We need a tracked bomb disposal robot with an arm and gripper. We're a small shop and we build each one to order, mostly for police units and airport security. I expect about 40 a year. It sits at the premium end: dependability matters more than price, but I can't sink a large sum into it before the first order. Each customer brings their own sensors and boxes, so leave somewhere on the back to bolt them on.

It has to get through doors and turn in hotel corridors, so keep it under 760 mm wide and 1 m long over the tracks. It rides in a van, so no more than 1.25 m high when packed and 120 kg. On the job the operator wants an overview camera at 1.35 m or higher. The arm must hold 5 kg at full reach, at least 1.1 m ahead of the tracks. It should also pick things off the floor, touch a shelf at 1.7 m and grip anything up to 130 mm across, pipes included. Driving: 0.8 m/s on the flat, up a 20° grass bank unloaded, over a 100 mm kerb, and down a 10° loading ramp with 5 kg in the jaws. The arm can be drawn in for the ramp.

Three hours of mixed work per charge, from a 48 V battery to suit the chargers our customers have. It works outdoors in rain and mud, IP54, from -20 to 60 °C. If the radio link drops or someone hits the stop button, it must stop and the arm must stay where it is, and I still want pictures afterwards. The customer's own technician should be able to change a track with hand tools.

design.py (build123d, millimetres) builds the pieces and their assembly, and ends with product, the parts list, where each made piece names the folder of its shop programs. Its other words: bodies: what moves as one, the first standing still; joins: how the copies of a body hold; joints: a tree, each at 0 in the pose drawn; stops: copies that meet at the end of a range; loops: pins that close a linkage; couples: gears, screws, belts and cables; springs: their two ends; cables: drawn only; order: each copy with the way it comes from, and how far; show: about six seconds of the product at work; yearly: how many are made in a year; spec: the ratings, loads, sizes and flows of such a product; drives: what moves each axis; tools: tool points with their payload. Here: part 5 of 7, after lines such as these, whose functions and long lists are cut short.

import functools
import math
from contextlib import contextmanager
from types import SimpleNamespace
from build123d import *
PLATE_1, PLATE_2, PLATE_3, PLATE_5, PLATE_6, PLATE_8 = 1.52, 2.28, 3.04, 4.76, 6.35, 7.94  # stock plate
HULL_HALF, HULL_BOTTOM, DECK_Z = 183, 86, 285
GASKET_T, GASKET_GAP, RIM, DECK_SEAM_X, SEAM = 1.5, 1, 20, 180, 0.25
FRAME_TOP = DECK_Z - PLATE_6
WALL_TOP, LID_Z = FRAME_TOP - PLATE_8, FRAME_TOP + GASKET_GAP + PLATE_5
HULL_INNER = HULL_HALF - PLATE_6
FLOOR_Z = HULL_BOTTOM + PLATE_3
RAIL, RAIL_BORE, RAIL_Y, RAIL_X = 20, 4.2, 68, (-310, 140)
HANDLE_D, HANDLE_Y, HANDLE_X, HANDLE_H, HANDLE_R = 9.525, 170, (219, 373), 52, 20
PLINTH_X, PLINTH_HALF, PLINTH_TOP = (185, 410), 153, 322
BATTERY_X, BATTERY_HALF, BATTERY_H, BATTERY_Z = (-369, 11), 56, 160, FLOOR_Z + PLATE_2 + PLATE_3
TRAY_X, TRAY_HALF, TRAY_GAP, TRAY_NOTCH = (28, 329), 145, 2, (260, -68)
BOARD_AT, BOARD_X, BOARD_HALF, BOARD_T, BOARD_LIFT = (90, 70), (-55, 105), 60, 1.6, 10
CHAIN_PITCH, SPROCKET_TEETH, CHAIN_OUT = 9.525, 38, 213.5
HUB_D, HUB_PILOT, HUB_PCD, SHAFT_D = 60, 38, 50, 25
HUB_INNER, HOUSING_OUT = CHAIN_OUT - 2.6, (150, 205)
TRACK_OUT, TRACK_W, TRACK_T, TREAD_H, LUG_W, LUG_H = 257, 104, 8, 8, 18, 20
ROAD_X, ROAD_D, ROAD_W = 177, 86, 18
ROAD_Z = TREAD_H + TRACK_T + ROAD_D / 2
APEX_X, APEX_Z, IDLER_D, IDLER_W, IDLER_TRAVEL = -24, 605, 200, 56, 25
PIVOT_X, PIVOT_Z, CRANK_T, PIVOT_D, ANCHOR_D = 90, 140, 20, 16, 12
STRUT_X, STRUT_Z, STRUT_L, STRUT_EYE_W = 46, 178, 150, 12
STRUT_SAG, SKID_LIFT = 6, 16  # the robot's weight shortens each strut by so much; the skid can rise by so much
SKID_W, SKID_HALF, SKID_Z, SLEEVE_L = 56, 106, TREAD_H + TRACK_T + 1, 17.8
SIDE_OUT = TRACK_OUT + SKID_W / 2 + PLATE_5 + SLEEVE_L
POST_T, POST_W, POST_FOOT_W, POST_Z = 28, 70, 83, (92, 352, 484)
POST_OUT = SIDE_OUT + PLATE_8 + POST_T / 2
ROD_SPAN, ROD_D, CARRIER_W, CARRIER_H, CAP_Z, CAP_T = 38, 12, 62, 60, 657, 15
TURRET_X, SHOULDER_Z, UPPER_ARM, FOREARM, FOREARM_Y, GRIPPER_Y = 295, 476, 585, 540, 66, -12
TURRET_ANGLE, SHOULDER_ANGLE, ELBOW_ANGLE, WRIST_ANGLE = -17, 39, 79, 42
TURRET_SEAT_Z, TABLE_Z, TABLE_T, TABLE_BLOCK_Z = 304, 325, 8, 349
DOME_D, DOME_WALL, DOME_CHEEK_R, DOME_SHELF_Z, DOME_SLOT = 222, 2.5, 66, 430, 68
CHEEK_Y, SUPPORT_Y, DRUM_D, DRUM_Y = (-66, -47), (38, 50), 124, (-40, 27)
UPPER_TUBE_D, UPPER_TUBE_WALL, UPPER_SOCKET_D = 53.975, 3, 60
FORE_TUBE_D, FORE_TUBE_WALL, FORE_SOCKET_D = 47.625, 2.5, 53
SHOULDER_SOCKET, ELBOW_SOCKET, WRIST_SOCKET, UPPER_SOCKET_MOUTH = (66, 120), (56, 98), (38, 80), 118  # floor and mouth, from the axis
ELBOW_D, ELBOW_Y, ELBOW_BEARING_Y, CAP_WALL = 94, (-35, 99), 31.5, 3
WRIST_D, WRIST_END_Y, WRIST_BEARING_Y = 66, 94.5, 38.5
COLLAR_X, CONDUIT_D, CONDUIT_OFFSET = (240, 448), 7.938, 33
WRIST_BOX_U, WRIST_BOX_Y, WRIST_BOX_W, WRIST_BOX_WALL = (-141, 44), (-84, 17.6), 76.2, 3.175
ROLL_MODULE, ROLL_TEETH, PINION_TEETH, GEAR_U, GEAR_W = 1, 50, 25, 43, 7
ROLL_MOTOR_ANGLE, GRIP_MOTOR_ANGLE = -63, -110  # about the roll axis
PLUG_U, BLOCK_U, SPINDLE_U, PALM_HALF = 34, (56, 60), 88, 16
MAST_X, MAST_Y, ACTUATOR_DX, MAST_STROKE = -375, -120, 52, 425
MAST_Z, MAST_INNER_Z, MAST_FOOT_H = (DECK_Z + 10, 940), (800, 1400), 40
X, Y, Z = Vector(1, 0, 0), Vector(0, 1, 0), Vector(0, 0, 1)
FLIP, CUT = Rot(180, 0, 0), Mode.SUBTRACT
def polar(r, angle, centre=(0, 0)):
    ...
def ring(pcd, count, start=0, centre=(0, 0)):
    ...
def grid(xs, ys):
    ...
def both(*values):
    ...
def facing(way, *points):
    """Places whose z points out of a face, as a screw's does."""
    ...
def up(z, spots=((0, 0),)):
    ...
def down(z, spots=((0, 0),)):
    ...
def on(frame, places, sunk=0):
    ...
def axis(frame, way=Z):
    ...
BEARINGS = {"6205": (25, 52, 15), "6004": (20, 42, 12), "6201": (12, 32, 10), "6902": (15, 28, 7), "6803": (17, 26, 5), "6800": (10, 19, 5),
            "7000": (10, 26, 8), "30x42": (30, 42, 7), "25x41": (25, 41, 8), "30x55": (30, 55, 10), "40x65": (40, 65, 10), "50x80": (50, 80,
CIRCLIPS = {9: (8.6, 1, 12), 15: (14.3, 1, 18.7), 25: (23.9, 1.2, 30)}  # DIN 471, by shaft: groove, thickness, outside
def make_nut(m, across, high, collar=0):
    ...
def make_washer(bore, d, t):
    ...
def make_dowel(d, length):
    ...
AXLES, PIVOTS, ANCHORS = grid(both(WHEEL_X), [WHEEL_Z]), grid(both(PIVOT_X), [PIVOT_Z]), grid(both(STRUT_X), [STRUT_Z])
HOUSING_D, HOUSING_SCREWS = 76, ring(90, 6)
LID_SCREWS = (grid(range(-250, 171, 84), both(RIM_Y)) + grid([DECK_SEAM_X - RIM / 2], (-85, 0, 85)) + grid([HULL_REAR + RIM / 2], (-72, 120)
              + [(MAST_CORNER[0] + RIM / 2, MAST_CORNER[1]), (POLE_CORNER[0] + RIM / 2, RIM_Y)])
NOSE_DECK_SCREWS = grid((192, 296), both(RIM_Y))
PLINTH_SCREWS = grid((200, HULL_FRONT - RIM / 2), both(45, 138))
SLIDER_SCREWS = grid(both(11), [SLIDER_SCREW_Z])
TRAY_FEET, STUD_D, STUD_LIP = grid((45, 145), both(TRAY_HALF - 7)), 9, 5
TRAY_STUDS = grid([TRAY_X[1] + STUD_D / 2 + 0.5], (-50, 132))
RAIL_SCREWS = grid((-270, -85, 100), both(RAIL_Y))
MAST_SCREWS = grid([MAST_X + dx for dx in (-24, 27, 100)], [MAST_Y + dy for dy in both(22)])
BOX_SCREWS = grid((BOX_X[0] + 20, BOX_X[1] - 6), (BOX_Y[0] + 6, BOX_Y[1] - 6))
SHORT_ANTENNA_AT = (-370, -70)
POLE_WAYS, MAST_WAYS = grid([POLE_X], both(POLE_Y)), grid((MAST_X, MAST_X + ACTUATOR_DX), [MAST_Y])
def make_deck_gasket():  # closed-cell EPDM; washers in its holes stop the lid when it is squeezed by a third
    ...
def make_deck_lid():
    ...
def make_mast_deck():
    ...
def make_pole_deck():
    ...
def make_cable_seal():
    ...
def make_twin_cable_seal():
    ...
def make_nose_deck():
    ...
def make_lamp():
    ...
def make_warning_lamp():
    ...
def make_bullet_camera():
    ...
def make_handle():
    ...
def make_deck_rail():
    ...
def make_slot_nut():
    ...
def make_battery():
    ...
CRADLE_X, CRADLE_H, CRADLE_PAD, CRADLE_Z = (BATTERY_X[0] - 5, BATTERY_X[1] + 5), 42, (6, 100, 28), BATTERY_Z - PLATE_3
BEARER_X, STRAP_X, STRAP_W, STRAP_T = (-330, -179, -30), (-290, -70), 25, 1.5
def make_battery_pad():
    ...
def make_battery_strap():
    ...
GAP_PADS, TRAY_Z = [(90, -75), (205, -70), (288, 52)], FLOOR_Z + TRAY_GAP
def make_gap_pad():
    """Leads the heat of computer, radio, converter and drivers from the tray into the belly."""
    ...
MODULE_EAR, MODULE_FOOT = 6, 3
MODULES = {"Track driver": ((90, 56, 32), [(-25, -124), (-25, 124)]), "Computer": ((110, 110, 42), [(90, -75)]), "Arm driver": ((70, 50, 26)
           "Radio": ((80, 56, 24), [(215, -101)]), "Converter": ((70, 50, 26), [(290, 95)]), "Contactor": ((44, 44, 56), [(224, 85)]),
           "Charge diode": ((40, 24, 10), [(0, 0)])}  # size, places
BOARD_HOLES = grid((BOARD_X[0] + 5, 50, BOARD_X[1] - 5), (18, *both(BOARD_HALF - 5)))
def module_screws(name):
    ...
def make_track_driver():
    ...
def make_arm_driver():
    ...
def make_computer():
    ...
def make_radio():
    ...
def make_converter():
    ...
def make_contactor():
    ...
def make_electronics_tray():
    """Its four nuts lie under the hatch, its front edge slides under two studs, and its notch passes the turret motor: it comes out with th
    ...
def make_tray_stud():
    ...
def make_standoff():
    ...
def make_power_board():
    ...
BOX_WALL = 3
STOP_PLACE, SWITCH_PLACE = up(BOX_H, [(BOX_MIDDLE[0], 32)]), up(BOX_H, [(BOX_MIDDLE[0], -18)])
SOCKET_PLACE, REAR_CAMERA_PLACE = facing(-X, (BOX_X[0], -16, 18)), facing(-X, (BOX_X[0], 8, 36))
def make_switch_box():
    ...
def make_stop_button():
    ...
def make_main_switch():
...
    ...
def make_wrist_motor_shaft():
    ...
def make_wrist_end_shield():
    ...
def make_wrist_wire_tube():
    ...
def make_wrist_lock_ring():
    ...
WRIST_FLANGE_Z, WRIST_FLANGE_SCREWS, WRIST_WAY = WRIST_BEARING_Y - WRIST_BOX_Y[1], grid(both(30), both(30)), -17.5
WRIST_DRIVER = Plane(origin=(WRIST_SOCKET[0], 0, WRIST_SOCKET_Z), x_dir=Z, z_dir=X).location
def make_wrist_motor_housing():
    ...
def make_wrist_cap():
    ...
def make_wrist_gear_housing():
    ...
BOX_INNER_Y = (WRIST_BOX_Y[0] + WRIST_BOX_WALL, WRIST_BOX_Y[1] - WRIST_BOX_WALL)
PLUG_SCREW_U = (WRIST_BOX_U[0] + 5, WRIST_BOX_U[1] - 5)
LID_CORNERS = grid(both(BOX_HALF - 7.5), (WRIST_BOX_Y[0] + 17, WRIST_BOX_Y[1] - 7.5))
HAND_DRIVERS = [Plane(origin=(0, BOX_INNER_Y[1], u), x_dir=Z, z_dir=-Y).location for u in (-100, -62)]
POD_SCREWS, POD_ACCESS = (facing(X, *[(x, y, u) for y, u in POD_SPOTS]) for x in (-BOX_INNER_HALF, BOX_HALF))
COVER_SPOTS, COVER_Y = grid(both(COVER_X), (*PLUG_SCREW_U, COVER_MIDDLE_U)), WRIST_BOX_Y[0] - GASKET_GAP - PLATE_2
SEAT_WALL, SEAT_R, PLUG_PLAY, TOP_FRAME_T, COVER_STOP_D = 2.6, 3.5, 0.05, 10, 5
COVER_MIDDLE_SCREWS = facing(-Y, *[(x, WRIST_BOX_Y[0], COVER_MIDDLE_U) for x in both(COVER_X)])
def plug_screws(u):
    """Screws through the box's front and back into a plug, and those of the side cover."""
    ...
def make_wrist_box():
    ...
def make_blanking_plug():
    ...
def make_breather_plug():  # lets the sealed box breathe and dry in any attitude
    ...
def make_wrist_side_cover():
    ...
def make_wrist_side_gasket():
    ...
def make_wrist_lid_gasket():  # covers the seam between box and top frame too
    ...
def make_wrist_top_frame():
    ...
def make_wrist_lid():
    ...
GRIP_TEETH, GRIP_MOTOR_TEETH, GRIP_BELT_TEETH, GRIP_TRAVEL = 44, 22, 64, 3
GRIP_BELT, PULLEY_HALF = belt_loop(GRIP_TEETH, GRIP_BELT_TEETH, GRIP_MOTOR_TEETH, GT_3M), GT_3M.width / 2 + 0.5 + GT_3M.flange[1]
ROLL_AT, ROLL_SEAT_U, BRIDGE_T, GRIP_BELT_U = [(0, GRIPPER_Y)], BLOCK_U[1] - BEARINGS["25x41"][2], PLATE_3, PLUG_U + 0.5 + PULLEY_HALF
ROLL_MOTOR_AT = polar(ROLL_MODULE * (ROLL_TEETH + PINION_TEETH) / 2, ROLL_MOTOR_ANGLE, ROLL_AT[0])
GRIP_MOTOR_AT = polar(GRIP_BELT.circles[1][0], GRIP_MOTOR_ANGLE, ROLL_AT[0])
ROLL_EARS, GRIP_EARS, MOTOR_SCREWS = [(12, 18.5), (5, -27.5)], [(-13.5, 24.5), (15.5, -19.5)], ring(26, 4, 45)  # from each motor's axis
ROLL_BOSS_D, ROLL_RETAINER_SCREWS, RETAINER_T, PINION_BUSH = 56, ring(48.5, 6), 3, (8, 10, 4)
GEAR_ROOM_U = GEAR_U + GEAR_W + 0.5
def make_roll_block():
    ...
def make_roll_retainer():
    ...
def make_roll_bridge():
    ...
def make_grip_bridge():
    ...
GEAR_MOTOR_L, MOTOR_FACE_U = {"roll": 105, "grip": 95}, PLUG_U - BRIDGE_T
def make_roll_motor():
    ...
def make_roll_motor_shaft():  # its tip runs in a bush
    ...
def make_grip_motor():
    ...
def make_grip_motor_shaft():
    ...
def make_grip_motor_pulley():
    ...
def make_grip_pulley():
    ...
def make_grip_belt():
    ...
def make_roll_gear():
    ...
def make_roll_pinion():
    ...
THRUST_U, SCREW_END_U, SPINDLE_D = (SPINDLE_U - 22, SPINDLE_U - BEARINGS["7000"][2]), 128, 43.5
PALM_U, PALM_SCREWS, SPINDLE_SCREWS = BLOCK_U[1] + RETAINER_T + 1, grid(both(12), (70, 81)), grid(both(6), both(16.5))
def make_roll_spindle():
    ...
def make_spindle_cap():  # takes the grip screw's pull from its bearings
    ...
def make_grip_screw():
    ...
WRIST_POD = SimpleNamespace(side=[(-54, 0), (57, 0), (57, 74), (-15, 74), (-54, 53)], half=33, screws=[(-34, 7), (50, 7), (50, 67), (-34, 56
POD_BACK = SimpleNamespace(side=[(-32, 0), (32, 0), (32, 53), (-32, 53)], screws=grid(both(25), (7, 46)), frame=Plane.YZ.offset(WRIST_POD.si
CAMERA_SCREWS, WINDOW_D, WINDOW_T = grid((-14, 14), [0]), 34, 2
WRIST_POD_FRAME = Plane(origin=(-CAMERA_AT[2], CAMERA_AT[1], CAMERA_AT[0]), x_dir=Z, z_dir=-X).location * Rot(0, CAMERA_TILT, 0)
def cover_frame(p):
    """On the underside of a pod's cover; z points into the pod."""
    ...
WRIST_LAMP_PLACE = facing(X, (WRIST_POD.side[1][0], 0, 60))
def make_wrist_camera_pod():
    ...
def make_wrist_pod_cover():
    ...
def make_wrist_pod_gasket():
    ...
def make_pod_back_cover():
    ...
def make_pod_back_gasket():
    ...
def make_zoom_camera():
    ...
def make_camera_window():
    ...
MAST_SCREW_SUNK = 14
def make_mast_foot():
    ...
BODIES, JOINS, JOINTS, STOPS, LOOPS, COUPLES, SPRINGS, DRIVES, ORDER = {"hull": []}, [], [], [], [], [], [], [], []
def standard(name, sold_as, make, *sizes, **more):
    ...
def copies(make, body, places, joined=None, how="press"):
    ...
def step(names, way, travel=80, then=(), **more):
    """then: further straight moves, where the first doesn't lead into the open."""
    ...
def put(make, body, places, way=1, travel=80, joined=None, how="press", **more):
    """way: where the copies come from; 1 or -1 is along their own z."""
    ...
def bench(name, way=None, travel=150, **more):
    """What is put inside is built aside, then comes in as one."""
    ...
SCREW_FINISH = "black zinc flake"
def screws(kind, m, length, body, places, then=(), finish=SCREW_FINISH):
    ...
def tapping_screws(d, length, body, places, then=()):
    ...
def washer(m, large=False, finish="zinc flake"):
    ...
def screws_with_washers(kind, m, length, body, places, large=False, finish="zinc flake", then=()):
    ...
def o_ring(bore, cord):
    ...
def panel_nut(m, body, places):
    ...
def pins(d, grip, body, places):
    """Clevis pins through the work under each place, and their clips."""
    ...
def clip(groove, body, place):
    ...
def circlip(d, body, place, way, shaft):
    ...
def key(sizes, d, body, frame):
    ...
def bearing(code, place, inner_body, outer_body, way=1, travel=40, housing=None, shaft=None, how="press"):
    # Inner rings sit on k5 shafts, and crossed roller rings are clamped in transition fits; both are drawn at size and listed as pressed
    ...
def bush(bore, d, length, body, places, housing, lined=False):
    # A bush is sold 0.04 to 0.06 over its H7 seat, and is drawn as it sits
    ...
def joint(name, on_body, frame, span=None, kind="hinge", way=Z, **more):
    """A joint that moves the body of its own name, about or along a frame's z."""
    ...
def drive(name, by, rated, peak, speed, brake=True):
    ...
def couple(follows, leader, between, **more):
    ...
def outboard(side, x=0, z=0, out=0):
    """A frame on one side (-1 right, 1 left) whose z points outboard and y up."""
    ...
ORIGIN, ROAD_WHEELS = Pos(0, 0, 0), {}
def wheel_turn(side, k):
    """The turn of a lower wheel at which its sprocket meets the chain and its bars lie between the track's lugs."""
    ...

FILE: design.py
def build_axles(name, side):
    """Both axles of one side, with the drive at the rear."""
    frames = {}
    for k, end in enumerate(("rear", "front")):
        body, still = f"{name} {end} wheel", outboard(side, *AXLES[k])
        turned = frames[end] = still * Rot(0, 0, wheel_turn(side, k))
        joint(body, "hull", still, way=Z * side)
        with bench(f"{name} {end} axle", Y * side):
            housing = put((make_drive_housing, make_axle_housing)[k], "hull", still)
            with bench(f"{name} {end} shaft", Y * side):  # the outboard bearing goes onto the bare shaft, and into the housing by its outer ring
                shaft = put((make_drive_shaft, make_front_shaft)[k], body, turned)
                bearing("6205", still * Pos(0, 0, AXLE_BEARING_OUT[1]), body, "hull", -1, 130, housing, shaft)
            bearing("6205", still * Pos(0, 0, AXLE_BEARING_OUT[0]), body, "hull", -1, 100, housing, shaft)  # by both rings, with the shaft's end and the housing on a stepped anvil
            circlip(SHAFT_D, body, turned * Pos(0, 0, AXLE_BEARING_OUT[0] - CIRCLIPS[SHAFT_D][1]), -1, shaft)
            put(make_shaft_seal, "hull", still * Pos(0, 0, HOUSING_OUT[1] - 7), travel=100, joined=housing)
            key(HUB_KEY, SHAFT_D, body, turned)
            if end == "rear":
                key(GEARBOX_KEY, GEARBOX_BORE, body, turned)
        screws("cap", 6, 16, "hull", on(still, up(HOUSING_FLANGE_OUT, HOUSING_SCREWS)))
    rear = outboard(side, *AXLES[0])
    gearbox = rear if side < 0 else rear * Pos(0, 0, sum(GEARBOX_OUT)) * Rot(0, 180, 0)
    unit = copies(make_track_motor, "hull", gearbox) + copies(make_track_motor_output, f"{name} rear wheel", frames["rear"])
    step(unit, Y * -side, 75, then=[Z * 260])
    screws("cap", 5, 50, "hull", on(rear, up(HOUSING_OUT[1], GEARBOX_SCREWS), 15))
    drive(f"{name} rear wheel", unit, 40, 90, 550)
    return frames


def build_wheels(name, side, frames):
    sprockets, cores = [], {}
    for end, frame in frames.items():
        body = f"{name} {end} wheel"
        with bench(body, Y * side):
            put(make_wheel_hub, body, frame)
            cores[end, "outer"], cores[end, "inner"] = put(make_wheel_core, body, on(frame, up(TRACK_OUT) + down(TRACK_OUT)))
            put(make_inner_wheel_disc, body, frame * Pos(0, 0, DISC_OUT[0]), -1)
            screws("flat", 3, 10, body, on(frame, down(DISC_OUT[0], BAR_SCREWS[::2])))
            sprockets += put(make_sprocket, body, frame, -1)
            screws("cap", 5, 30, body, on(frame, down(HUB_INNER, HUB_SCREWS)))
            put(make_outer_wheel_disc, body, frame * Pos(0, 0, HUB_OUT[1]))
            screws("flat", 3, 10, body, on(frame, up(DISC_OUT[1], BAR_SCREWS)))
            put(make_hub_cap, body, frame * Pos(0, 0, DISC_OUT[1]))
            screws("cap", 5, 16, body, on(frame, up(DISC_OUT[1] + PLATE_2, HUB_SCREWS)))
        screws_with_washers("button", 10, 20, body, on(frame, up(DISC_OUT[1] + PLATE_2)), finish=SCREW_FINISH)
    chain = put(make_chain, "hull", Pos(0, side * CHAIN_OUT, 0) * Rot(90, 0, 0), None, in_place="wound")
    couple(f"{name} front wheel", f"{name} rear wheel", sprockets[::-1], belt=chain[0])
    return cores


def build_crank(name, side, end, way):
    """A bell crank with its road wheels and strut; way is 1 in front and -1 behind."""
    crank, strut, plunger = (f"{name} {end} {part}" for part in ("crank", "strut", "strut rod"))
    frame = Plane(origin=(way * PIVOT_X, side * TRACK_OUT, PIVOT_Z), x_dir=X * way, z_dir=-Y * way).location
    line = Plane(origin=(way * STRUT_X, side * TRACK_OUT, STRUT_Z), x_dir=Z, z_dir=X * way).location
    pushed = line * Pos(0, 0, -STRUT_SAG)
    joint(crank, "hull", frame, CRANK_SWING)
    joint(strut, "hull", line, way=Y)
    joint(plunger, strut, line, [-STRUT_TRAVEL, STRUT_SAG], "slide")
    eye = frame * Pos(*CRANK_EYE)
    LOOPS.append({"between": [plunger, crank], "at": eye.position, "axis": Y})
    with bench(crank, Y * side):
        arm = put(make_bell_crank, crank, frame)
        bush(PIVOT_D, 20, CRANK_T, crank, frame * Pos(0, 0, -CRANK_T / 2), arm)
        hub = frame * Pos(*CRANK_AXLE)
        axle = put(make_road_axle, crank, hub, joined=arm)
        for where, face in (("outer", outboard(side, way * ROAD_X, ROAD_Z, TRACK_OUT + ROAD_HALF)), ("inner", outboard(side, way * ROAD_X, ROAD_Z, TRACK_OUT - ROAD_HALF) * FLIP)):
            wheel = f"{name} {end} {where} road wheel"
            joint(wheel, crank, face)
            rim = put(make_road_wheel, wheel, face)
            ROAD_WHEELS.setdefault(name, []).append((end, where, wheel, rim[0]))
            bearing("6201", face * Pos(0, 0, -BEARINGS["6201"][2]), crank, wheel, housing=rim, shaft=axle, how="glue")
            clip(9, crank, face)
        with bench(strut, Z):
            damper = copies(make_strut_body, strut, line) + copies(make_strut_rod, plunger, pushed)
            step(damper, Z)
            put(make_travel_spacer, plunger, pushed * Pos(0, 0, STRUT_SEATS[1]), -Z, 20, damper[1:], "snap")
            stop = put(make_bump_stop, plunger, pushed * Pos(0, 0, STRUT_SEATS[1] - STRUT_SPACER_L), -Z, 20, damper[1:], "snap")
            spring = put(make_front_strut_spring if way > 0 else make_strut_spring, "hull", line * Pos(0, 0, STRUT_SEATS[0]), -1, 145)  # it follows its two seats
            put(make_strut_collar, strut, line * Pos(0, 0, STRUT_SEATS[0]), -1)
        pins(8, CRANK_T + 0.2, crank, [outboard(side, eye.position.X, STRUT_Z, TRACK_OUT + CRANK_T / 2)])
    SPRINGS.append({"copy": spring[0], "from": [strut, (line * Pos(0, 0, STRUT_SEATS[0])).position], "to": [plunger, (pushed * Pos(0, 0, STRUT_SEATS[1])).position]})
    STOPS.extend([{"joint": plunger, "at": STRUT_SAG, "between": damper}, {"joint": plunger, "at": -STRUT_TRAVEL, "between": stop + damper[:1]}])


def build_suspension(name, side):
    flank, wall, studs = outboard(side), [f"Hull side-{1 + (side > 0)}"], []
    for make, spots, m, length in ((make_pivot_pin, PIVOTS, 10, 25), (make_anchor_pin, ANCHORS, 8, 20)):
        studs += put(make, "hull", on(flank, up(0, spots)), joined=wall)
        screws_with_washers("cap", m, length, "hull", on(flank, down(HULL_INNER, spots)), True, SCREW_FINISH, [Y * -side * 20, Z * 200])
    with bench(f"{name} chain slider", Y * side):
        put(make_slider_bracket, "hull", flank * Pos(0, 0, HULL_HALF))
        put(make_chain_slider, "hull", flank * Pos(0, SLIDER_Z))
        screws_with_washers("cap", 6, 25, "hull", on(flank, up(SLIDER_OUT[1] - SLIDER_SUNK, [(0, SLIDER_Z)])), large=True)
    screws_with_washers("button", 6, 16, "hull", on(flank, up(SLIDER_OUT[0], SLIDER_SCREWS)), finish=SCREW_FINISH)
    skid = f"{name} skid"
    joint(skid, "hull", Pos(0, side * TRACK_OUT, PIVOT_Z), [0, SKID_LIFT], "slide", holds_by="load")  # the track lifts it, and it falls back
    with bench(skid, Y * side):
        plate = put(make_guide_plate, skid, flank * Pos(0, 0, GUIDE_OUT[0]))
        put(make_skid, skid, flank * Pos(0, 0, TRACK_OUT))
        screws_with_washers("button", 6, 20, skid, on(flank, down(GUIDE_OUT[0], SKID_SCREWS[2::2])), large=True)
    STOPS.extend({"joint": skid, "at": at, "between": plate + studs[:1]} for at in (0, SKID_LIFT))
    put(make_pivot_sleeve, "hull", on(flank, up(GUIDE_OUT[0] + PLATE_5, PIVOTS)), travel=100)
    for end, way in (("rear", -1), ("front", 1)):
        build_crank(name, side, end, way)
    put(make_pivot_sleeve, "hull", on(flank, up(GUIDE_OUT[1] - SLEEVE_L, PIVOTS)))
    put(make_guide_plate, skid, flank * Pos(0, 0, GUIDE_OUT[1]))
    screws_with_washers("button", 6, 20, skid, on(flank, up(GUIDE_OUT[1] + PLATE_5, SKID_SCREWS)), large=True)
    screws("button", 4, 16, skid, on(flank, up(GUIDE_OUT[1] + PLATE_5, SKID_SMALL_SCREWS)), finish="zinc flake")
    put(make_pivot_sleeve, "hull", on(flank, up(SIDE_OUT - SLEEVE_L, PIVOTS)))
    put(make_anchor_sleeve, "hull", on(flank, up(0, ANCHORS)))
    put(make_side_plate, "hull", flank * Pos(0, 0, SIDE_OUT))
    screws("flat", 8, 25, "hull", on(flank, up(SIDE_OUT + PLATE_8, PIVOTS)))
    screws("flat", 6, 20, "hull", on(flank, up(SIDE_OUT + PLATE_8, ANCHORS)), finish="zinc flake")


def build_tensioner(name, side, cores):
    slide, wheel = f"{name} tensioner", f"{name} idler"
    column, hub = Pos(APEX_X, side * POST_OUT, 0) * Rot(0, 0, 90 + 90 * side), outboard(side, APEX_X, APEX_Z, TRACK_OUT)
    joint(slide, "hull", column * Pos(0, 0, APEX_Z), [-IDLER_TRAVEL, 0], "slide")
    joint(wheel, slide, hub)
    foot = put(make_right_post if side < 0 else make_left_post, "hull", outboard(side, out=POST_OUT))
    screws("cap", 8, 30, "hull", [outboard(side, x, z, POST_OUT + POST_T / 2 - 8.5) for x, z in POST_SCREWS])
    rods = []
    for k, spot in enumerate(RODS):
        with bench(f"{name} guide rod {k + 1}", Z):
            rods += put(make_guide_rod, "hull", on(column, up(0, [spot])), joined=foot, how="glue")  # screwed into the post with thread lock
            put(washer(ROD_THREAD)[0], "hull", on(column, up(SPRING_SEAT_Z - WASHER_T, [spot])), -1)
            for z in (POST_Z[2] + THIN_NUT_H, POST_Z[2]):  # the upper nut sets the spring, the lower one locks the rod
                put(standard("Thin nut M16", "ISO4035 M16", make_nut, ROD_THREAD, 24, THIN_NUT_H), "hull", on(column, up(z, [spot])), -1)
    for spring, spot in zip(put(make_tension_spring, "hull", on(column, up(SPRING_SEAT_Z, RODS)), travel=170), RODS):
        SPRINGS.append({"copy": spring, "from": ["hull", (column * Pos(*spot, SPRING_SEAT_Z)).position], "to": [slide, (column * Pos(*spot, CARRIER_BOTTOM)).position]})
    with bench(slide, Z):
        carrier = put(make_idler_carrier, slide, column * Pos(0, 0, APEX_Z))
        for spot in RODS:
            guide = put(make_guide_sleeve, slide, column * Pos(*spot), -1, 120, carrier)
            bush(*ROD_BUSH, slide, on(column, down(GUIDE_Z[0] + ROD_BUSH[2], [spot]) + up(GUIDE_Z[1] - ROD_BUSH[2], [spot])), guide, lined=True)
        axle = put(make_idler_axle, slide, hub, -1, joined=carrier)
        with bench(wheel, -Y * side):
            rim = put(make_apex_idler, wheel, hub)
            shell = put(make_idler_hub, wheel, hub, -1)
            screws("cap", 4, 30, wheel, on(hub, up(IDLER_WEB / 2, IDLER_SCREWS)))
            bearing("6004", hub * Pos(0, 0, IDLER_BEARING_HALF - BEARINGS["6004"][2]), slide, wheel, housing=shell, shaft=axle)
            put(make_idler_spacer, slide, hub, -1)
            bearing("6004", hub * Pos(0, 0, -IDLER_BEARING_HALF), slide, wheel, -1, housing=shell, shaft=axle)
        screws_with_washers("button", 8, 16, slide, on(hub, down(-IDLER_BEARING_HALF)), large=True)
    put(make_rod_cap, "hull", column * Pos(0, 0, CAP_Z))
    screws("cap", 6, 20, "hull", on(column, up(CAP_Z + CAP_T, RODS), 6.5))
    track = put(make_track, "hull", Pos(0, side * TRACK_OUT, 0) * Rot(90, 0, 0), None, in_place="wound")
    for end, where, body, follower in [("rear", "outer", wheel, rim[0]), *ROAD_WHEELS[name]]:
        couple(body, f"{name} {end} wheel", [follower, cores[end, where]], belt=track[0])
    STOPS.extend([{"joint": slide, "at": -IDLER_TRAVEL, "between": guide + rods[1:]}, {"joint": slide, "at": 0, "between": rim + track}])


def fit_modules(z, *makes):
    for make in makes:
        put(make, "hull", up(z, MODULES[make.piece][1]), travel=220)
        screws("cap", 3, 6, "hull", up(z + MODULE_FOOT, module_screws(make.piece)))


TRAY_TOP = TRAY_Z + PLATE_3
BOARD = Pos(*BOARD_AT, TRAY_TOP + BOARD_LIFT)


def build_floor():
    floor = ["Hull belly-1"]
    put(make_gap_pad, "hull", up(FLOOR_Z, GAP_PADS), travel=100, then=[-X * 190, Z * 150], joined=floor, how="glue")
    spacer = standard("Tray spacer", f"aluminium spacer 12 x 5.3 x {TRAY_GAP}", make_washer, 5.3, 12, TRAY_GAP, material="aluminium", finish="aluminium")
    put(spacer, "hull", up(FLOOR_Z, TRAY_FEET), travel=220, joined=floor, how="glue")  # bedded in sealant
    put(make_tray_stud, "hull", up(FLOOR_Z, TRAY_STUDS), travel=220)
    screws("flat", 4, 12, "hull", down(HULL_BOTTOM, TRAY_STUDS))
    fit_modules(FLOOR_Z, make_track_driver)


def build_electrics():
    """Tray and battery go in through the hatch, after the turret."""
    with bench("electronics", -X, STUD_LIP + 1, then=[Z * 45, -X * 125, Z * 47, -X * 59, Z * 150]):
        put(make_electronics_tray, "hull", Pos(0, 0, TRAY_Z))
        fit_modules(TRAY_TOP, make_computer, make_arm_driver, make_radio, make_converter, make_contactor)
        put(make_standoff, "hull", on(BOARD, up(-BOARD_LIFT, BOARD_HOLES)))
        put(make_power_board, "hull", BOARD)
        screws("cap", 3, 6, "hull", on(BOARD, up(BOARD_T, BOARD_HOLES)))
    put(standard("Lock nut M5", "ISO7040 M5", make_nut, 5, 8, 4.7, 1.5), "hull", up(TRAY_TOP, TRAY_FEET), travel=15)
    screws("button", 5, 16, "hull", down(HULL_BOTTOM, TRAY_FEET))
    ends = [Plane(origin=(x, 0, CRADLE_Z + CRADLE_H - CRADLE_PAD[2] / 2), x_dir=Y, z_dir=X * way).location for x, way in zip(CRADLE_X, (1, -1))]
    put(make_battery_pad, "hull", ends, travel=30, then=[Z * 200], joined=["Battery cradle-1"], how="glue")
    battery = put(make_battery, "hull", Pos(0, 0, BATTERY_Z), travel=220)
    put(make_battery_strap, "hull", up(0, grid(STRAP_X, [0])), None, joined=battery + ["Battery cradle-1"], how="tie", in_place="threaded")


def build_nose_deck():
    """It stays on, and is bedded in sealant like the plinth on it."""
    with bench("nose deck", Z):
        put(make_nose_deck, "hull", Pos(0, 0, FRAME_TOP))
        put(make_handle, "hull", up(DECK_Z, grid(HANDLE_X[:1], both(HANDLE_Y))))
        screws("flat", 5, 12, "hull", down(FRAME_TOP, grid(HANDLE_X, both(HANDLE_Y))))
    screws("button", 5, 12, "hull", up(DECK_Z, NOSE_DECK_SCREWS))


def build_decks():
    """Plates that stay on, and what is screwed to them or to the lid, are bedded in sealant."""
    under, fixed, frame = LID_Z - PLATE_5, Pos(0, 0, FRAME_TOP), ["Deck frame-1"]
    put(make_mast_deck, "hull", fixed)
    put(make_pole_deck, "hull", fixed)
    put(make_twin_cable_seal, "hull", up(FRAME_TOP, POLE_WAYS + MAST_WAYS[:1]), joined=frame, how="glue")
    put(make_cable_seal, "hull", up(FRAME_TOP, MAST_WAYS[1:]), joined=frame, how="glue")
    put(make_mast_foot, "hull", Pos(MAST_X, MAST_Y, DECK_Z))
    screws("cap", 5, 40, "hull", up(DECK_Z + MAST_FOOT_H - MAST_SCREW_SUNK, MAST_SCREWS))
    put(make_deck_gasket, "hull", fixed, joined=frame, how="glue")
    put(washer(5)[0], "hull", up(FRAME_TOP, LID_SCREWS), travel=10, joined=frame, how="glue")
    with bench("deck lid", Z):
        put(make_deck_lid, "hull", Pos(0, 0, under))
        for y in both(RAIL_Y):
            with bench(f"rail at {y}", Z):
                put(make_deck_rail, "hull", Pos(RAIL_X[0], y, LID_Z + RAIL / 2) * Rot(0, 90, 0))
                put(make_slot_nut, "hull", up(LID_Z, [s for s in RAIL_SCREWS if s[1] == y]), X, RAIL_X[1] - RAIL_X[0])
        screws("button", 5, 10, "hull", down(under, RAIL_SCREWS))
        deck = Pos(0, 0, LID_Z)
        with bench("switch box", Z):
            box = put(make_switch_box, "hull", deck)
            for make, places, m in ((make_charge_socket, SOCKET_PLACE, 16), (make_stop_button, STOP_PLACE, 22), (make_main_switch, SWITCH_PLACE, 22)):
                put(make, "hull", on(deck, places))
                panel_nut(m, "hull", [p * FLIP for p in on(deck, places, BOX_WALL)])
            put(make_socket_cap, "hull", on(deck, SOCKET_PLACE), travel=15)
            put(make_bullet_camera, "hull", on(deck, REAR_CAMERA_PLACE), joined=box, how="glue")
        tapping_screws(4.2, 16, "hull", down(under, BOX_SCREWS))
        put(make_short_antenna, "hull", up(LID_Z, [SHORT_ANTENNA_AT]))
        put(standard("Thin nut M8", "ISO4035 M8", make_nut, 8, 13, 4), "hull", down(under, [SHORT_ANTENNA_AT]), travel=15)
    screws("button", 5, 12, "hull", up(LID_Z, LID_SCREWS))


# The arm's ranges are limits that the drivers take from the absolute encoders; within them the computer keeps it off hull, tracks and poles.
# Frames of the arm as it stands: x runs along upper arm and forearm, z along hand and gripper, y along the pitch joints' axes.
TURRET = Pos(TURRET_X, 0, 0) * Rot(0, 0, TURRET_ANGLE)
UPPER = TURRET * Pos(0, 0, SHOULDER_Z) * Rot(0, -SHOULDER_ANGLE, 0)
FORE = UPPER * Pos(UPPER_ARM, 0, 0) * Rot(0, ELBOW_ANGLE, 0)
HAND = FORE * Pos(FOREARM, 0, 0) * Rot(0, WRIST_ANGLE, 0) * Rot(0, 90, 0)
GRIPPER = HAND * Pos(0, GRIPPER_Y, 0)
TO_LEFT, TO_RIGHT, ALONG = Rot(-90, 0, 0), Rot(90, 0, 0), Plane(origin=(0, 0, 0), x_dir=Y, z_dir=X).location

ELBOW_NEAR, ELBOW_FAR = UPPER * Pos(UPPER_ARM, ELBOW_BEARING_Y, 0) * TO_LEFT * Rot(0, 0, 180), FORE * Pos(0, ELBOW_BEARING_Y, 0) * TO_LEFT
WRIST_NEAR, WRIST_FAR = FORE * Pos(FOREARM, WRIST_BEARING_Y, 0) * TO_RIGHT * Rot(0, 0, 180), HAND * Pos(0, WRIST_BEARING_Y, 0) * TO_RIGHT * Rot(0, 0, 90)


def belt_drive(name, on_body, frame, loop, count, face):
    """frame: the big pulley's middle, x toward the motor; face: the motor's flange. Returns the pulleys' places."""
    joint(f"{name} input", on_body, frame)
    joint(f"{name} motor", on_body, face, way=Z * round(axis(face).dot(axis(frame))))
    small = frame * Pos(loop.circles[1][0], 0) * Rot(0, 0, loop.phase(1, count))
    shaft = Plane(origin=face.position, x_dir=axis(small, X), z_dir=axis(face)).location
    return frame * Rot(0, 0, loop.phase(0, count)), small, shaft


def build_turret():
    base, gear = Pos(TURRET_X, 0, 0), Pos(TURRET_X, 0, TURRET_SEAT_Z)
    joint("turret", "hull", base * Pos(0, 0, TABLE_Z), [end - TURRET_ANGLE for end in both(TURRET_RANGE)])
    line, face = base * Pos(0, 0, TURRET_BELT_Z) * Rot(0, 0, -90), base * Pos(*TURRET_MOTOR_AT, TURRET_MOTOR_Z)
    big, small, shaft = belt_drive("turret", "hull", line, TURRET_BELT, TURRET_BELT_TEETH, face)
    with bench("turret drive", Z, 200):
        plinth = put(make_turret_plinth, "hull", base)
        put(make_warning_lamp, "hull", on(base, up(PLINTH_TOP, [WARNING_LAMP_AT])), joined=plinth, how="glue")
        stop = standard("Stop pin", f"ISO2338 {STOP_PIN[0]}x{STOP_PIN[1]}", make_dowel, *STOP_PIN, finish="stainless steel")
        put(stop, "hull", base * Pos(*polar(STOP_R, STOP_ANGLE), PLINTH_TOP - STOP_SEAT), joined=plinth)
        put(make_turret_seal, "hull", base * Pos(0, 0, PLINTH_TOP), joined=plinth, how="glue")
        unit = copies(make_turret_gear_housing, "hull", gear) + copies(make_turret_gear_output, "turret", TURRET * Pos(0, 0, TURRET_SEAT_Z))
        unit += copies(make_turret_gear_input, "turret input", big * Pos(0, 0, TURRET_SEAT_Z - TURRET_BELT_Z))
        step(unit, Z)
        screws("cap", 4, 16, "hull", on(gear, up(9, GEAR_FLANGE_SCREWS)))
        wheel = put(make_turret_pulley, "turret input", big, -1)
        screws("cap", 3, 16, "turret input", on(big, down(-6, INPUT_SCREWS)))
        put(make_motor_post, "hull", on(base, up(DECK_Z - MOTOR_POST_L, MOTOR_POSTS)), -1)
        with bench("turret motor", -Z):
            motor = copies(make_servo_motor, "hull", face) + copies(make_servo_shaft, "turret motor", shaft)
            step(motor, Z)
            put(make_motor_plate, "hull", face)
            screws("button", 5, 12, "hull", on(face, up(PLATE_5, SERVO_SCREWS)))
            pinion = put(make_motor_pulley, "turret motor", small, joined=motor[1:], how="glue")  # keyed, and kept on by retaining compound
        screws_with_washers("cap", 5, 60, "hull", on(base, down(TURRET_MOTOR_Z, MOTOR_POSTS)))
        band = put(make_turret_belt, "hull", line, None, in_place="wound")  # the endless belts are slipped on before their motor is drawn tight
    screws("cap", 8, 45, "hull", up(PLINTH_TOP - 9, PLINTH_SCREWS))
    with bench("turntable", Z):
        table = put(make_turntable, "turret", TURRET)
        way = put(make_turret_wire_tube, "turret", TURRET * Pos(0, 0, TURRET_WAY_Z[0]), -1, joined=table, how="glue")
        put(make_turret_cable_seal, "turret", TURRET * Pos(0, 0, TURRET_WAY_Z[1]), joined=way)
        end = Pos(0, 0, TURRET_WAY_Z[0])
        step(copies(make_turret_slip_ring, "hull", base * end) + copies(make_turret_slip_ring_rotor, "turret", TURRET * end), -Z)
        screws("set", 4, 8, "turret", on(TURRET * end, CAPSULE_SCREW))
    screws("cap", 4, 16, "turret", on(TURRET, up(TABLE_Z + TABLE_T, GEAR_OUTPUT_SCREWS)))
    couple("turret input", "turret", unit[:0:-1], ratio=-100, unit=True)
    couple("turret motor", "turret input", pinion + wheel, belt=band[0])
    drive("turret", motor, 67, 157, 20)


def build_gear(j, near, far, inner, outer, rotor_body, spinning, makes, nose):
    """The strain wave set between the frames of the motor's link (near) and the gear's (far)."""
    (spacer, cup, spline, generator), (d, length), boss = makes, j.pin, j.cup_z + j.gear.floor
    put(spacer, inner, near * Pos(0, 0, j.width))
    put(cup, inner, near * Pos(0, 0, j.cup_z))
    pin = standard(f"Spring pin {d}x{length}", f"spring pin ISO 8752 {d} x {length}", make_washer, 0.6 * d, d, length, material="spring steel", finish="blackened steel")
    put(pin, inner, on(near, up(boss - length, j.gear.boss_pins)), joined=nose)
    screws("cap", j.gear.boss_m, j.screws[0], inner, on(near, up(boss, j.gear.boss_screws)))
    put(spline, outer, far * Pos(0, 0, j.spline))
    return put(generator, rotor_body, spinning * Pos(0, 0, j.spline))


def close_gear(j, far, body, make_cover):
    cover = put(make_cover, body, far * Pos(0, 0, j.far))
    screws("cap", j.gear.m, j.screws[1], body, on(far, up(j.cover_z, j.spline_screws)))
    return cover


def fit_slip_ring(frame, body, make_rotor, rotor_body, bore):
    step(copies(make_joint_slip_ring, body, frame) + copies(make_rotor, rotor_body, frame, bore), axis(frame), 40)
    screws("cap", 3, 6, body, on(frame, up(SLIP_EAR_T, SLIP_EARS)))


def close_hollow_gear(name, j, near, far, inner, shaft, make_cover):
    """A circlip holds the wave generator on its flat, and a felt washer keeps the grease from the shaft's bore and the brake."""
    circlip(j.gear.shaft, f"{name} rotor", near * Pos(0, 0, j.far - GENERATOR_DISH), 1, shaft)
    bore, t = round(0.96 * j.way[0], 1), SHAFT_BACK + 0.5
    felt = standard(f"{name.capitalize()} felt washer", f"felt washer {bore} x {j.gear.shaft + 4} x {t}", make_washer, bore, j.gear.shaft + 4, t, material="felt", finish="dark grey felt")
    put(felt, inner, near * Pos(0, 0, j.far - t))
    close_gear(j, far, name, make_cover)


def build_shoulder():
    j, still, moving = SHOULDER, TURRET * Pos(0, 0, SHOULDER_Z) * TO_LEFT, UPPER * TO_LEFT
    joint("shoulder", "turret", still, [-SHOULDER_ANGLE, 180 - SHOULDER_ANGLE], way=-Z)
    line = still * Pos(0, 0, SHOULDER_BELT_Y) * Rot(0, 0, SHOULDER_MOTOR_ANGLE)
    face = still * Pos(*SHOULDER_MOTOR_AT, CHEEK_Y[1]) * FLIP
    big, small, motor_shaft_place = belt_drive("shoulder", "turret", line, SHOULDER_BELT, SHOULDER_BELT_TEETH, face)
    spinning, near = big * Pos(0, 0, -SHOULDER_BELT_Y), Pos(0, 0, DRUM_Y[0])
    with bench("shoulder", Z, 200):
        cheek = put(make_drive_cheek, "turret", still)
        inner = bearing("6902", still * Pos(0, 0, SHOULDER_BEARING_Y[0]), "shoulder input", "turret", -1, housing=cheek)[0]
        put(make_shoulder_spacer, "shoulder input", spinning)
        inner += bearing("6902", still * Pos(0, 0, SHOULDER_BEARING_Y[1]), "shoulder input", "turret", housing=cheek)[0]
        put(make_shoulder_shaft, "shoulder input", spinning, joined=inner)
        key(PULLEY_KEY, 15, "shoulder input", spinning)
        key(GENERATOR_KEY, j.gear.shaft, "shoulder input", spinning)
        wheel = put(make_shoulder_pulley, "shoulder input", big, -1)
        screws_with_washers("button", 6, 12, "shoulder input", on(big, down(-6)), large=True)
        with bench("shoulder drum", axis(still)):
            drum = put(make_shoulder_drum, "shoulder", moving)
            bearing(j.bearing, moving * near, "turret", "shoulder", -1, housing=drum, shaft=cheek)
            put(make_bearing_retainer, "shoulder", moving * near, -1)
            screws("flat", 4, 12, "shoulder", on(moving * near, down(-4, RETAINER_SCREWS)))
        wave = build_gear(j, still * near, moving * near, "turret", "shoulder", "shoulder input", spinning * near,
                          (make_shoulder_cup_spacer, make_shoulder_flexspline, make_shoulder_circular_spline, make_shoulder_wave_generator), cheek)
        end = spinning * near * Pos(0, 0, j.far - GENERATOR_DISH)
        put(make_generator_washer, "shoulder input", end)
        screws("flat", 4, 10, "shoulder input", end * Pos(0, 0, PLATE_3))
        close_gear(j, moving * near, "shoulder", make_shoulder_gear_cover)
        with bench("shoulder trunnion", axis(still), 40):  # its bearing is pressed on while it lies flat on the anvil
            trunnion = put(make_shoulder_trunnion, "shoulder", moving)
            bearing("30x42", still * Pos(0, 0, SUPPORT_Y[0]), "shoulder", "turret", housing=["Support cheek-1"], shaft=trunnion, how="glue")
        screws("cap", 3, 10, "shoulder", on(moving, up(DOME_SLOT / 2, TRUNNION_SCREWS)))
        motor = copies(make_servo_motor, "turret", face) + copies(make_servo_shaft, "shoulder motor", motor_shaft_place)
        step(motor, axis(still), 130)
        screws_with_washers("cap", 5, 20, "turret", on(still, down(CHEEK_Y[0] + MOTOR_SCREW_SUNK, SHOULDER_MOTOR_SCREWS)))
        pinion = put(make_motor_pulley, "shoulder motor", small, -1, joined=motor[1:], how="glue")
        band = put(make_shoulder_belt, "turret", line, None, in_place="wound")
    foot = [SHOULDER_Z - CHEEK_SCREW_Z]
    screws("cap", 8, 35, "turret", on(still, down(CHEEK_Y[0], grid(both(*CHEEK_SCREW_X), foot))), then=[axis(still) * -30, Z * 400])
    put(make_dome_liner, "turret", TURRET, axis(still), 160)
    screws("button", 4, 12, "turret", on(TURRET, LINER_SCREWS, -LINER_LEG))
    put(make_support_cheek, "turret", still, travel=40)
    screws("cap", 8, 25, "turret", on(still, up(SUPPORT_Y[1], grid(CHEEK_SCREW_X, foot))))
    step(copies(make_shoulder_encoder_ring, "shoulder", moving, trunnion, "glue") + copies(make_shoulder_encoder_reader, "turret", still), axis(still), 30)
    screws("cap", 3, 12, "turret", on(still, up(SUPPORT_END, ENCODER_SCREWS)))
    put(make_standoff, "turret", on(still, up(SUPPORT_Y[1], SLIP_EARS)))
    fit_slip_ring(still * Pos(0, 0, SHOULDER_SLIP_Y), "turret", make_shoulder_slip_ring_rotor, "shoulder", trunnion)
    dome = put(make_turret_dome, "turret", TURRET, travel=125, then=[axis(TURRET, X) * 4.5, Z * 135])  # it steps round the socket's lip
    screws("button", 4, 10, "turret", on(TURRET, DOME_SCREWS))
    put(make_dome_plug, "turret", on(TURRET, SIGHT_HOLE), travel=10, joined=dome)
    put(make_dome_hatch, "turret", TURRET, axis(TURRET, X), 20)
    tapping_screws(2.9, 9.5, "turret", on(TURRET, DOME_HATCH_SCREW))
    couple("shoulder input", "shoulder", wave + ["Shoulder circular spline-1"], ratio=-161, unit=True)
    couple("shoulder motor", "shoulder input", pinion + wheel, belt=band[0])
    drive("shoulder", motor, 178, 300, 10)  # the gear's rating; the driver limits the peak, and the cup's four pins alone carry 450


def build_motor(name, j, frame, body, housing, makes):
    """Motor, shaft, bearings, brake and wire tube in a joint's motor housing."""
    stator_, rotor_, shaft_, shield_, brake_, disc_, tube_, reader_ = makes
    spinning, (_, d, w) = f"{name} rotor", BEARINGS[j.shaft_bearing]
    joint(spinning, body, frame)
    put(reader_, body, frame * Pos(0, 0, WALL_FRONT), joined=housing, how="glue")
    inner = bearing(j.shaft_bearing, frame * Pos(0, 0, j.wall), spinning, body, -1, 70, housing)[0]
    motor = put(stator_, body, frame * Pos(0, 0, j.stack), -1, joined=housing, how="glue")
    with bench(spinning, -axis(frame), 130):
        shaft = put(shaft_, spinning, frame, joined=inner)
        motor += put(rotor_, spinning, frame * Pos(0, 0, j.stack), -1, joined=shaft, how="glue")
    bearing(j.shaft_bearing, frame * Pos(0, 0, j.shield + SHIM_ROOM - w), spinning, body, -1, shaft=shaft)
    with bench(f"{name} end shield", -axis(frame), 50):
        put(shield_, body, frame)
        sizes = d - 4, d - 0.2, SHIM_ROOM - END_FLOAT  # picked at assembly, for the shaft's end float
        shim = standard(f"Bearing shim {d}", "shim ring {} x {} x {}, from a set in steps of 0.05".format(*sizes), make_washer, *sizes, material="spring steel", finish="bright steel")
        put(shim, body, frame * Pos(0, 0, j.shield - w), travel=12)
    at = frame * Pos(0, 0, j.brake_z)
    screws("cap", *j.shield_screws[:2], body, on(at, down(0, shield_screws(j))))
    brake = copies(brake_, body, at)
    step(brake + copies(disc_, spinning, at), -axis(frame), 40)
    screws("cap", j.brake[3], 16 if j.brake[1] > 10 else 14, body, on(at, down(-j.brake[1], ring(j.brake[2], 3, 60))))
    put(tube_, body, at * Pos(0, 0, -j.brake[1]), -1, 130, brake, "glue")
    put(o_ring(j.neck, 1.5), body, frame * Pos(0, 0, (SKIRT_Z + SEAM_Z) / 2))
    return motor, shaft


def build_gear_housing(name, j, frame, inner, make_housing, make_lock, make_ring, nose):
    with bench(f"{name} gear housing", axis(frame)):
        housing = put(make_housing, name, frame)
        bearing(j.bearing, frame, inner, name, -1, housing=housing, shaft=nose)
        put(make_lock, name, frame, -1)
        put(make_ring, name, frame * Pos(0, 0, -LOCK_L), -1, joined=housing, how="glue")
    return housing


def build_elbow():
    j, near, far = ELBOW, ELBOW_NEAR, ELBOW_FAR
    joint("elbow", "shoulder", far, [-150 - ELBOW_ANGLE, 150 - ELBOW_ANGLE])
    with bench("upper arm", axis(UPPER, X)):
        tube_ = put(make_upper_arm_tube, "shoulder", UPPER * ALONG * Pos(0, 0, UPPER_TUBE_X[0]))
        for x, way in zip(UPPER_BAR_X, (-1, 1)):
            put(make_upper_arm_nut_bar, "shoulder", UPPER * ALONG * Pos(0, UPPER_TUBE_D / 2 - UPPER_TUBE_WALL, x), way, joined=tube_, how="glue")
    with bench("elbow", axis(UPPER, X)):
        housing = put(make_elbow_motor_housing, "shoulder", near)
        motor, shaft = build_motor("elbow", j, near, "shoulder", housing, (make_elbow_stator, make_elbow_rotor, make_elbow_motor_shaft, make_elbow_end_shield,
                                                                           make_elbow_brake, make_elbow_brake_disc, make_elbow_wire_tube, make_elbow_encoder_reader))
        build_gear_housing("elbow", j, far, "shoulder", make_elbow_gear_housing, make_elbow_lock_ring, make_elbow_encoder_ring, housing)
        wave = build_gear(j, near, far, "shoulder", "elbow", "elbow rotor", near,
                          (make_elbow_cup_spacer, make_elbow_flexspline, make_elbow_circular_spline, make_elbow_wave_generator), housing)
        close_hollow_gear("elbow", j, near, far, "shoulder", shaft, make_elbow_gear_cover)
        fit_slip_ring(far * Pos(0, 0, j.cover_z) * SLIP_TURN, "elbow", make_elbow_slip_ring_rotor, "shoulder", ["Elbow wire tube-1"])
        upper = UPPER * Plane(origin=(UPPER_ARM, 0, 0), x_dir=Y, z_dir=-X).location
        put(make_upper_arm_socket, "shoulder", upper)
        screws("flat", 5, 20, "shoulder", on(upper, up(ELBOW_SOCKET[0], UPPER_SADDLE)))
        put(make_joint_driver, "shoulder", upper * Pos(0, 0, ELBOW_SOCKET[0]))
        screws("cap", 3, 16, "shoulder", on(upper, up(ELBOW_SOCKET[0] + DRIVER_H, DRIVER_SCREWS)))
        fore = FORE * Pos(0, FOREARM_Y, 0) * ALONG
        put(make_forearm_socket, "elbow", fore)
        screws("flat", 5, 20, "elbow", on(fore, up(ELBOW_SOCKET[0], FORE_SADDLE)))
    screws("cap", 4, 12, "shoulder", on(UPPER, up(UPPER_SOCKET_D / 2, [(x, 0) for x in UPPER_TUBE_SCREWS])))
    put(make_elbow_cap, "shoulder", near * Pos(0, 0, j.end) * FLIP)
    put(make_elbow_cap, "elbow", far * Pos(0, 0, ELBOW_FAR_END))
    couple("elbow rotor", "elbow", wave + ["Elbow circular spline-1"], ratio=161, unit=True)
    drive("elbow", motor, 78, 150, 15)  # 0.75 N m x 161 x 65%
    with bench("forearm", axis(fore)):
        tube_ = put(make_forearm_tube, "elbow", fore * Pos(0, 0, FORE_TUBE_X[0]))
        for x, way in zip(FORE_LUG_X, (-1, 1)):
            put(make_forearm_nut_bar, "elbow", fore * Rot(0, 0, 180) * Pos(0, NUT_BAR_R, x), way, joined=tube_, how="glue")
    collars = [fore * Pos(0, 0, x) * Rot(0, 0, COLLAR_ANGLE) for x in COLLAR_X]
    for collar in collars:
        put(make_forearm_collar, "elbow", collar, travel=280)
    put(make_forearm_conduit, "elbow", collars[0] * Pos(CONDUIT_OFFSET, 0, -2), travel=280)
    for collar in collars:
        screws("cap", 4, 8, "elbow", on(collar, facing(X, (CONDUIT_OFFSET + CONDUIT_D / 2 + 8, 0, COLLAR_T / 2))))
        screws("cap", 4, 10, "elbow", on(collar, facing(-X, (-FORE_TUBE_D / 2 - 10, 0, COLLAR_T / 2))))
    return fore


def close_shell(name, p, seat_, body, shell, make_gasket, make_cover, camera=None):
    """Gasket and cover of a printed shell that is in place; camera: the frame of a pod whose cover carries one, on screws bedded in sealant."""
    put(make_gasket, body, seat_ * Pos(0, 0, GASKET_GAP - GASKET_T), -1, 20, shell, "glue")
    with bench(f"{name} cover", -axis(seat_), 70):
        put(make_cover, body, seat_, -1)
        if camera:
            put(make_zoom_camera, body, camera * Pos(0, 0, p.lens), axis(seat_))
            screws("button", 3, 6, body, on(seat_, down(-PLATE_2, [(x, p.lens) for x, _ in CAMERA_SCREWS])))
    tapping_screws(2.9, 13, body, on(seat_, down(-PLATE_2, p.screws)))


def glaze(p, frame, body, shell):
    put(make_camera_window, body, frame * facing(X, (p.side[1][0] - WINDOW_T + 0.5, 0, p.lens))[0], joined=shell, how="glue")


def build_wrist(fore):
    """What stays on the wrist box (gear housing, roll block, the pod's foot) is bedded in flange sealant; thread lock seals the screws through its walls."""
    j, near, far = WRIST, WRIST_NEAR, WRIST_FAR
    joint("wrist", "elbow", far, [-100 - WRIST_ANGLE, 100 - WRIST_ANGLE], way=-Z)
    with bench("wrist joint", axis(FORE, X)):
        housing = put(make_wrist_motor_housing, "elbow", near)
        motor, shaft = build_motor("wrist", j, near, "elbow", housing, (make_wrist_stator, make_wrist_rotor, make_wrist_motor_shaft, make_wrist_end_shield,
                                                                        make_wrist_brake, make_wrist_brake_disc, make_wrist_wire_tube, make_wrist_encoder_reader))
        build_gear_housing("wrist", j, far, "elbow", make_wrist_gear_housing, make_wrist_lock_ring, make_wrist_encoder_ring, housing)
        wave = build_gear(j, near, far, "elbow", "wrist", "wrist rotor", near,
                          (make_wrist_cup_spacer, make_wrist_flexspline, make_wrist_circular_spline, make_wrist_wave_generator), housing)
        close_hollow_gear("wrist", j, near, far, "elbow", shaft, make_wrist_gear_cover)
        fit_slip_ring(far * Pos(0, 0, j.cover_z) * SLIP_TURN, "wrist", make_wrist_slip_ring_rotor, "elbow", ["Wrist wire tube-1"])
        put(make_joint_driver, "elbow", near * WRIST_DRIVER)
        screws("cap", 3, 16, "elbow", on(near * WRIST_DRIVER, up(DRIVER_H, DRIVER_SCREWS)))
    put(make_wrist_cap, "elbow", near * Pos(0, 0, j.end) * FLIP, joined=housing)
    put(make_socket_lug, "elbow", [fore * Pos(0, 0, x) for x in FORE_LUG_X], axis(fore, -Y))
    screws("cap", 4, 16, "elbow", on(fore, facing(-Y, *[(0, -FORE_SOCKET_D / 2 - PAD_H, x) for x in FORE_TUBE_SCREWS])))
    couple("wrist rotor", "wrist", wave + ["Wrist circular spline-1"], ratio=-101, unit=True)
    drive("wrist", motor, 17.5, 45, 20)  # 0.25 N m x 101 x 70%
    box = put(make_wrist_box, "wrist", HAND, axis(HAND, -Y))
    screws("cap", 4, 10, "wrist", on(HAND, facing(-Y, *[(x, BOX_INNER_Y[1], u) for x, u in WRIST_FLANGE_SCREWS])))
    put(make_joint_driver, "wrist", on(HAND, HAND_DRIVERS), travel=130)
    screws("cap", 3, 14, "wrist", [p for frame in HAND_DRIVERS for p in on(HAND * frame, up(DRIVER_H, DRIVER_SCREWS))])
    frame = HAND * WRIST_POD_FRAME
    shell = put(make_wrist_camera_pod, "wrist", frame, axis(HAND, -X))
    tapping_screws(4.2, 16, "wrist", on(HAND, POD_SCREWS), then=[axis(HAND, X) * 90])
    put(make_breather_plug, "wrist", on(HAND, POD_ACCESS[:1]), travel=10, joined=box)
    put(make_blanking_plug, "wrist", on(HAND, POD_ACCESS[1:]), travel=10, joined=box)
    glaze(WRIST_POD, frame, "wrist", shell)
    put(make_lamp, "wrist", on(frame, WRIST_LAMP_PLACE), joined=shell, how="glue")
    close_shell("wrist camera", WRIST_POD, frame * cover_frame(WRIST_POD), "wrist", shell, make_wrist_pod_gasket, make_wrist_pod_cover, frame)
    close_shell("pod back", POD_BACK, frame * POD_BACK.frame, "wrist", shell, make_pod_back_gasket, make_pod_back_cover)


def fit_gear_motor(name, spot, turned, makes):
    """A gear motor on its bridge; turned: the frame of its shaft."""
    (bridge, case, shaft), face = makes, HAND * Pos(*spot, MOTOR_FACE_U)
    joint(f"{name} motor", "wrist", face)
    put(bridge, "wrist", face)
    motor = copies(case, "wrist", face) + copies(shaft, f"{name} motor", turned)
    step(motor, -axis(HAND))
    screws("flat", 3, 8, "wrist", on(face, up(BRIDGE_T, MOTOR_SCREWS)))
    return motor

def build_roll():
    """Both motors stand in the wrist box; the grip screw is driven through the roll spindle's bore, and its motor turns along when the gripper rolls."""
    joint("roll", "wrist", GRIPPER * Pos(0, 0, BLOCK_U[1]))
    pinion_at = HAND * Pos(*ROLL_MOTOR_AT) * Rot(0, 0, ROLL_MOTOR_ANGLE + 180)
    line = GRIPPER * Pos(0, 0, GRIP_BELT_U) * Rot(0, 0, GRIP_MOTOR_ANGLE)
    big = line * Rot(0, 0, GRIP_BELT.phase(0, GRIP_BELT_TEETH))
    small = line * Pos(GRIP_BELT.circles[1][0], 0) * Rot(0, 0, GRIP_BELT.phase(1, GRIP_BELT_TEETH))
    with bench("roll drive", axis(HAND), 140):
        block_ = put(make_roll_block, "wrist", HAND)
        bush(*PINION_BUSH, "wrist", pinion_at * Pos(0, 0, GEAR_ROOM_U + PINION_BUSH[2]) * FLIP, block_, lined=True)
        inner = bearing("25x41", GRIPPER * Pos(0, 0, ROLL_SEAT_U), "roll", "wrist", housing=block_)[0]
        put(make_roll_retainer, "wrist", GRIPPER * Pos(0, 0, BLOCK_U[1]))
        screws("flat", 3, 10, "wrist", on(GRIPPER, up(BLOCK_U[1] + RETAINER_T, ROLL_RETAINER_SCREWS)))
        spindle = put(make_roll_spindle, "roll", GRIPPER, joined=inner)
        wheel = put(make_roll_gear, "roll", GRIPPER * Pos(0, 0, GEAR_U) * Rot(0, 0, ROLL_MOTOR_ANGLE + 90), -1, joined=spindle)
        with bench("grip screw", axis(HAND)):
            screw = put(make_grip_screw, "grip", big * Pos(0, 0, -GRIP_BELT_U))
            for u, way in zip(THRUST_U, (-1, 1)):  # face to face
                bearing("7000", GRIPPER * Pos(0, 0, u), "grip", "roll", way, 60, spindle, screw)
        put(make_spindle_cap, "roll", GRIPPER * Pos(0, 0, SPINDLE_U))
        screws("flat", 3, 10, "roll", on(GRIPPER, up(SPINDLE_U + PLATE_3, SPINDLE_SCREWS)))
        pulley = put(make_grip_pulley, "grip", big, -1)
        screws_with_washers("button", 3, 8, "grip", on(big, down(-PULLEY_HALF)), large=True)
        with bench("roll motor", -axis(HAND), 40):
            motor = fit_gear_motor("roll", ROLL_MOTOR_AT, pinion_at * Pos(0, 0, MOTOR_FACE_U), (make_roll_bridge, make_roll_motor, make_roll_motor_shaft))
            pinion = put(make_roll_pinion, "roll motor", pinion_at * Pos(0, 0, GEAR_U), joined=motor[1:])
        screws("cap", 4, 10, "wrist", on(HAND * Pos(*ROLL_MOTOR_AT), down(MOTOR_FACE_U, ROLL_EARS)))
        with bench("grip motor", -axis(HAND), 40):
            grip = fit_gear_motor("grip", GRIP_MOTOR_AT, small * Pos(0, 0, MOTOR_FACE_U - GRIP_BELT_U), (make_grip_bridge, make_grip_motor, make_grip_motor_shaft))
            driver = put(make_grip_motor_pulley, "grip motor", small, joined=grip[1:], how="glue")
        screws("cap", 3, 10, "wrist", on(HAND * Pos(*GRIP_MOTOR_AT), down(MOTOR_FACE_U, GRIP_EARS)))
        band = put(make_grip_belt, "wrist", line, None, in_place="wound")
    frame = put(make_wrist_top_frame, "wrist", HAND, -1)
    side, top, raised = HAND * Pos(0, WRIST_BOX_Y[0], 0) * TO_RIGHT, HAND * Pos(0, 0, WRIST_BOX_U[0]), GASKET_GAP + PLATE_2
    stop = standard("Cover stop", f"aluminium spacer {COVER_STOP_D} x 3.2 x {GASKET_GAP}", make_washer, 3.2, COVER_STOP_D, GASKET_GAP, material="aluminium", finish="aluminium")
    put(make_wrist_side_gasket, "wrist", side, joined=["Wrist box-1"], how="glue")
    put(stop, "wrist", on(side, up(0, COVER_SPOTS)), travel=10, joined=["Wrist box-1"], how="glue")
    put(make_wrist_side_cover, "wrist", side * Pos(0, 0, GASKET_GAP))
    for u in PLUG_SCREW_U:
        walls, cover = plug_screws(u)
        screws("button", 3, 8, "wrist", on(HAND, walls))
        screws("button", 3, 12, "wrist", on(HAND, cover, -raised))
    screws("button", 3, 8, "wrist", on(HAND, COVER_MIDDLE_SCREWS, -raised))
    put(make_wrist_lid_gasket, "wrist", top * Pos(0, 0, -GASKET_T), -1, joined=frame, how="glue")
    put(stop, "wrist", on(top, down(0, LID_CORNERS)), travel=10, joined=frame, how="glue")
    put(make_wrist_lid, "wrist", top * Pos(0, 0, -GASKET_GAP), -1)
    screws("cap", 3, 10, "wrist", on(top, down(-raised, LID_CORNERS)))
    couple("roll motor", "roll", pinion + wheel, ratio=-ROLL_TEETH / PINION_TEETH)
    couple("grip motor", "grip", driver + pulley, belt=band[0])
    drive("roll", motor, 11, 15, 30)
    drive("grip", grip, 2, 3, 600)  # its brake is the self-locking screw
    DRIVES[-1]["with"] = "roll"
    return screw
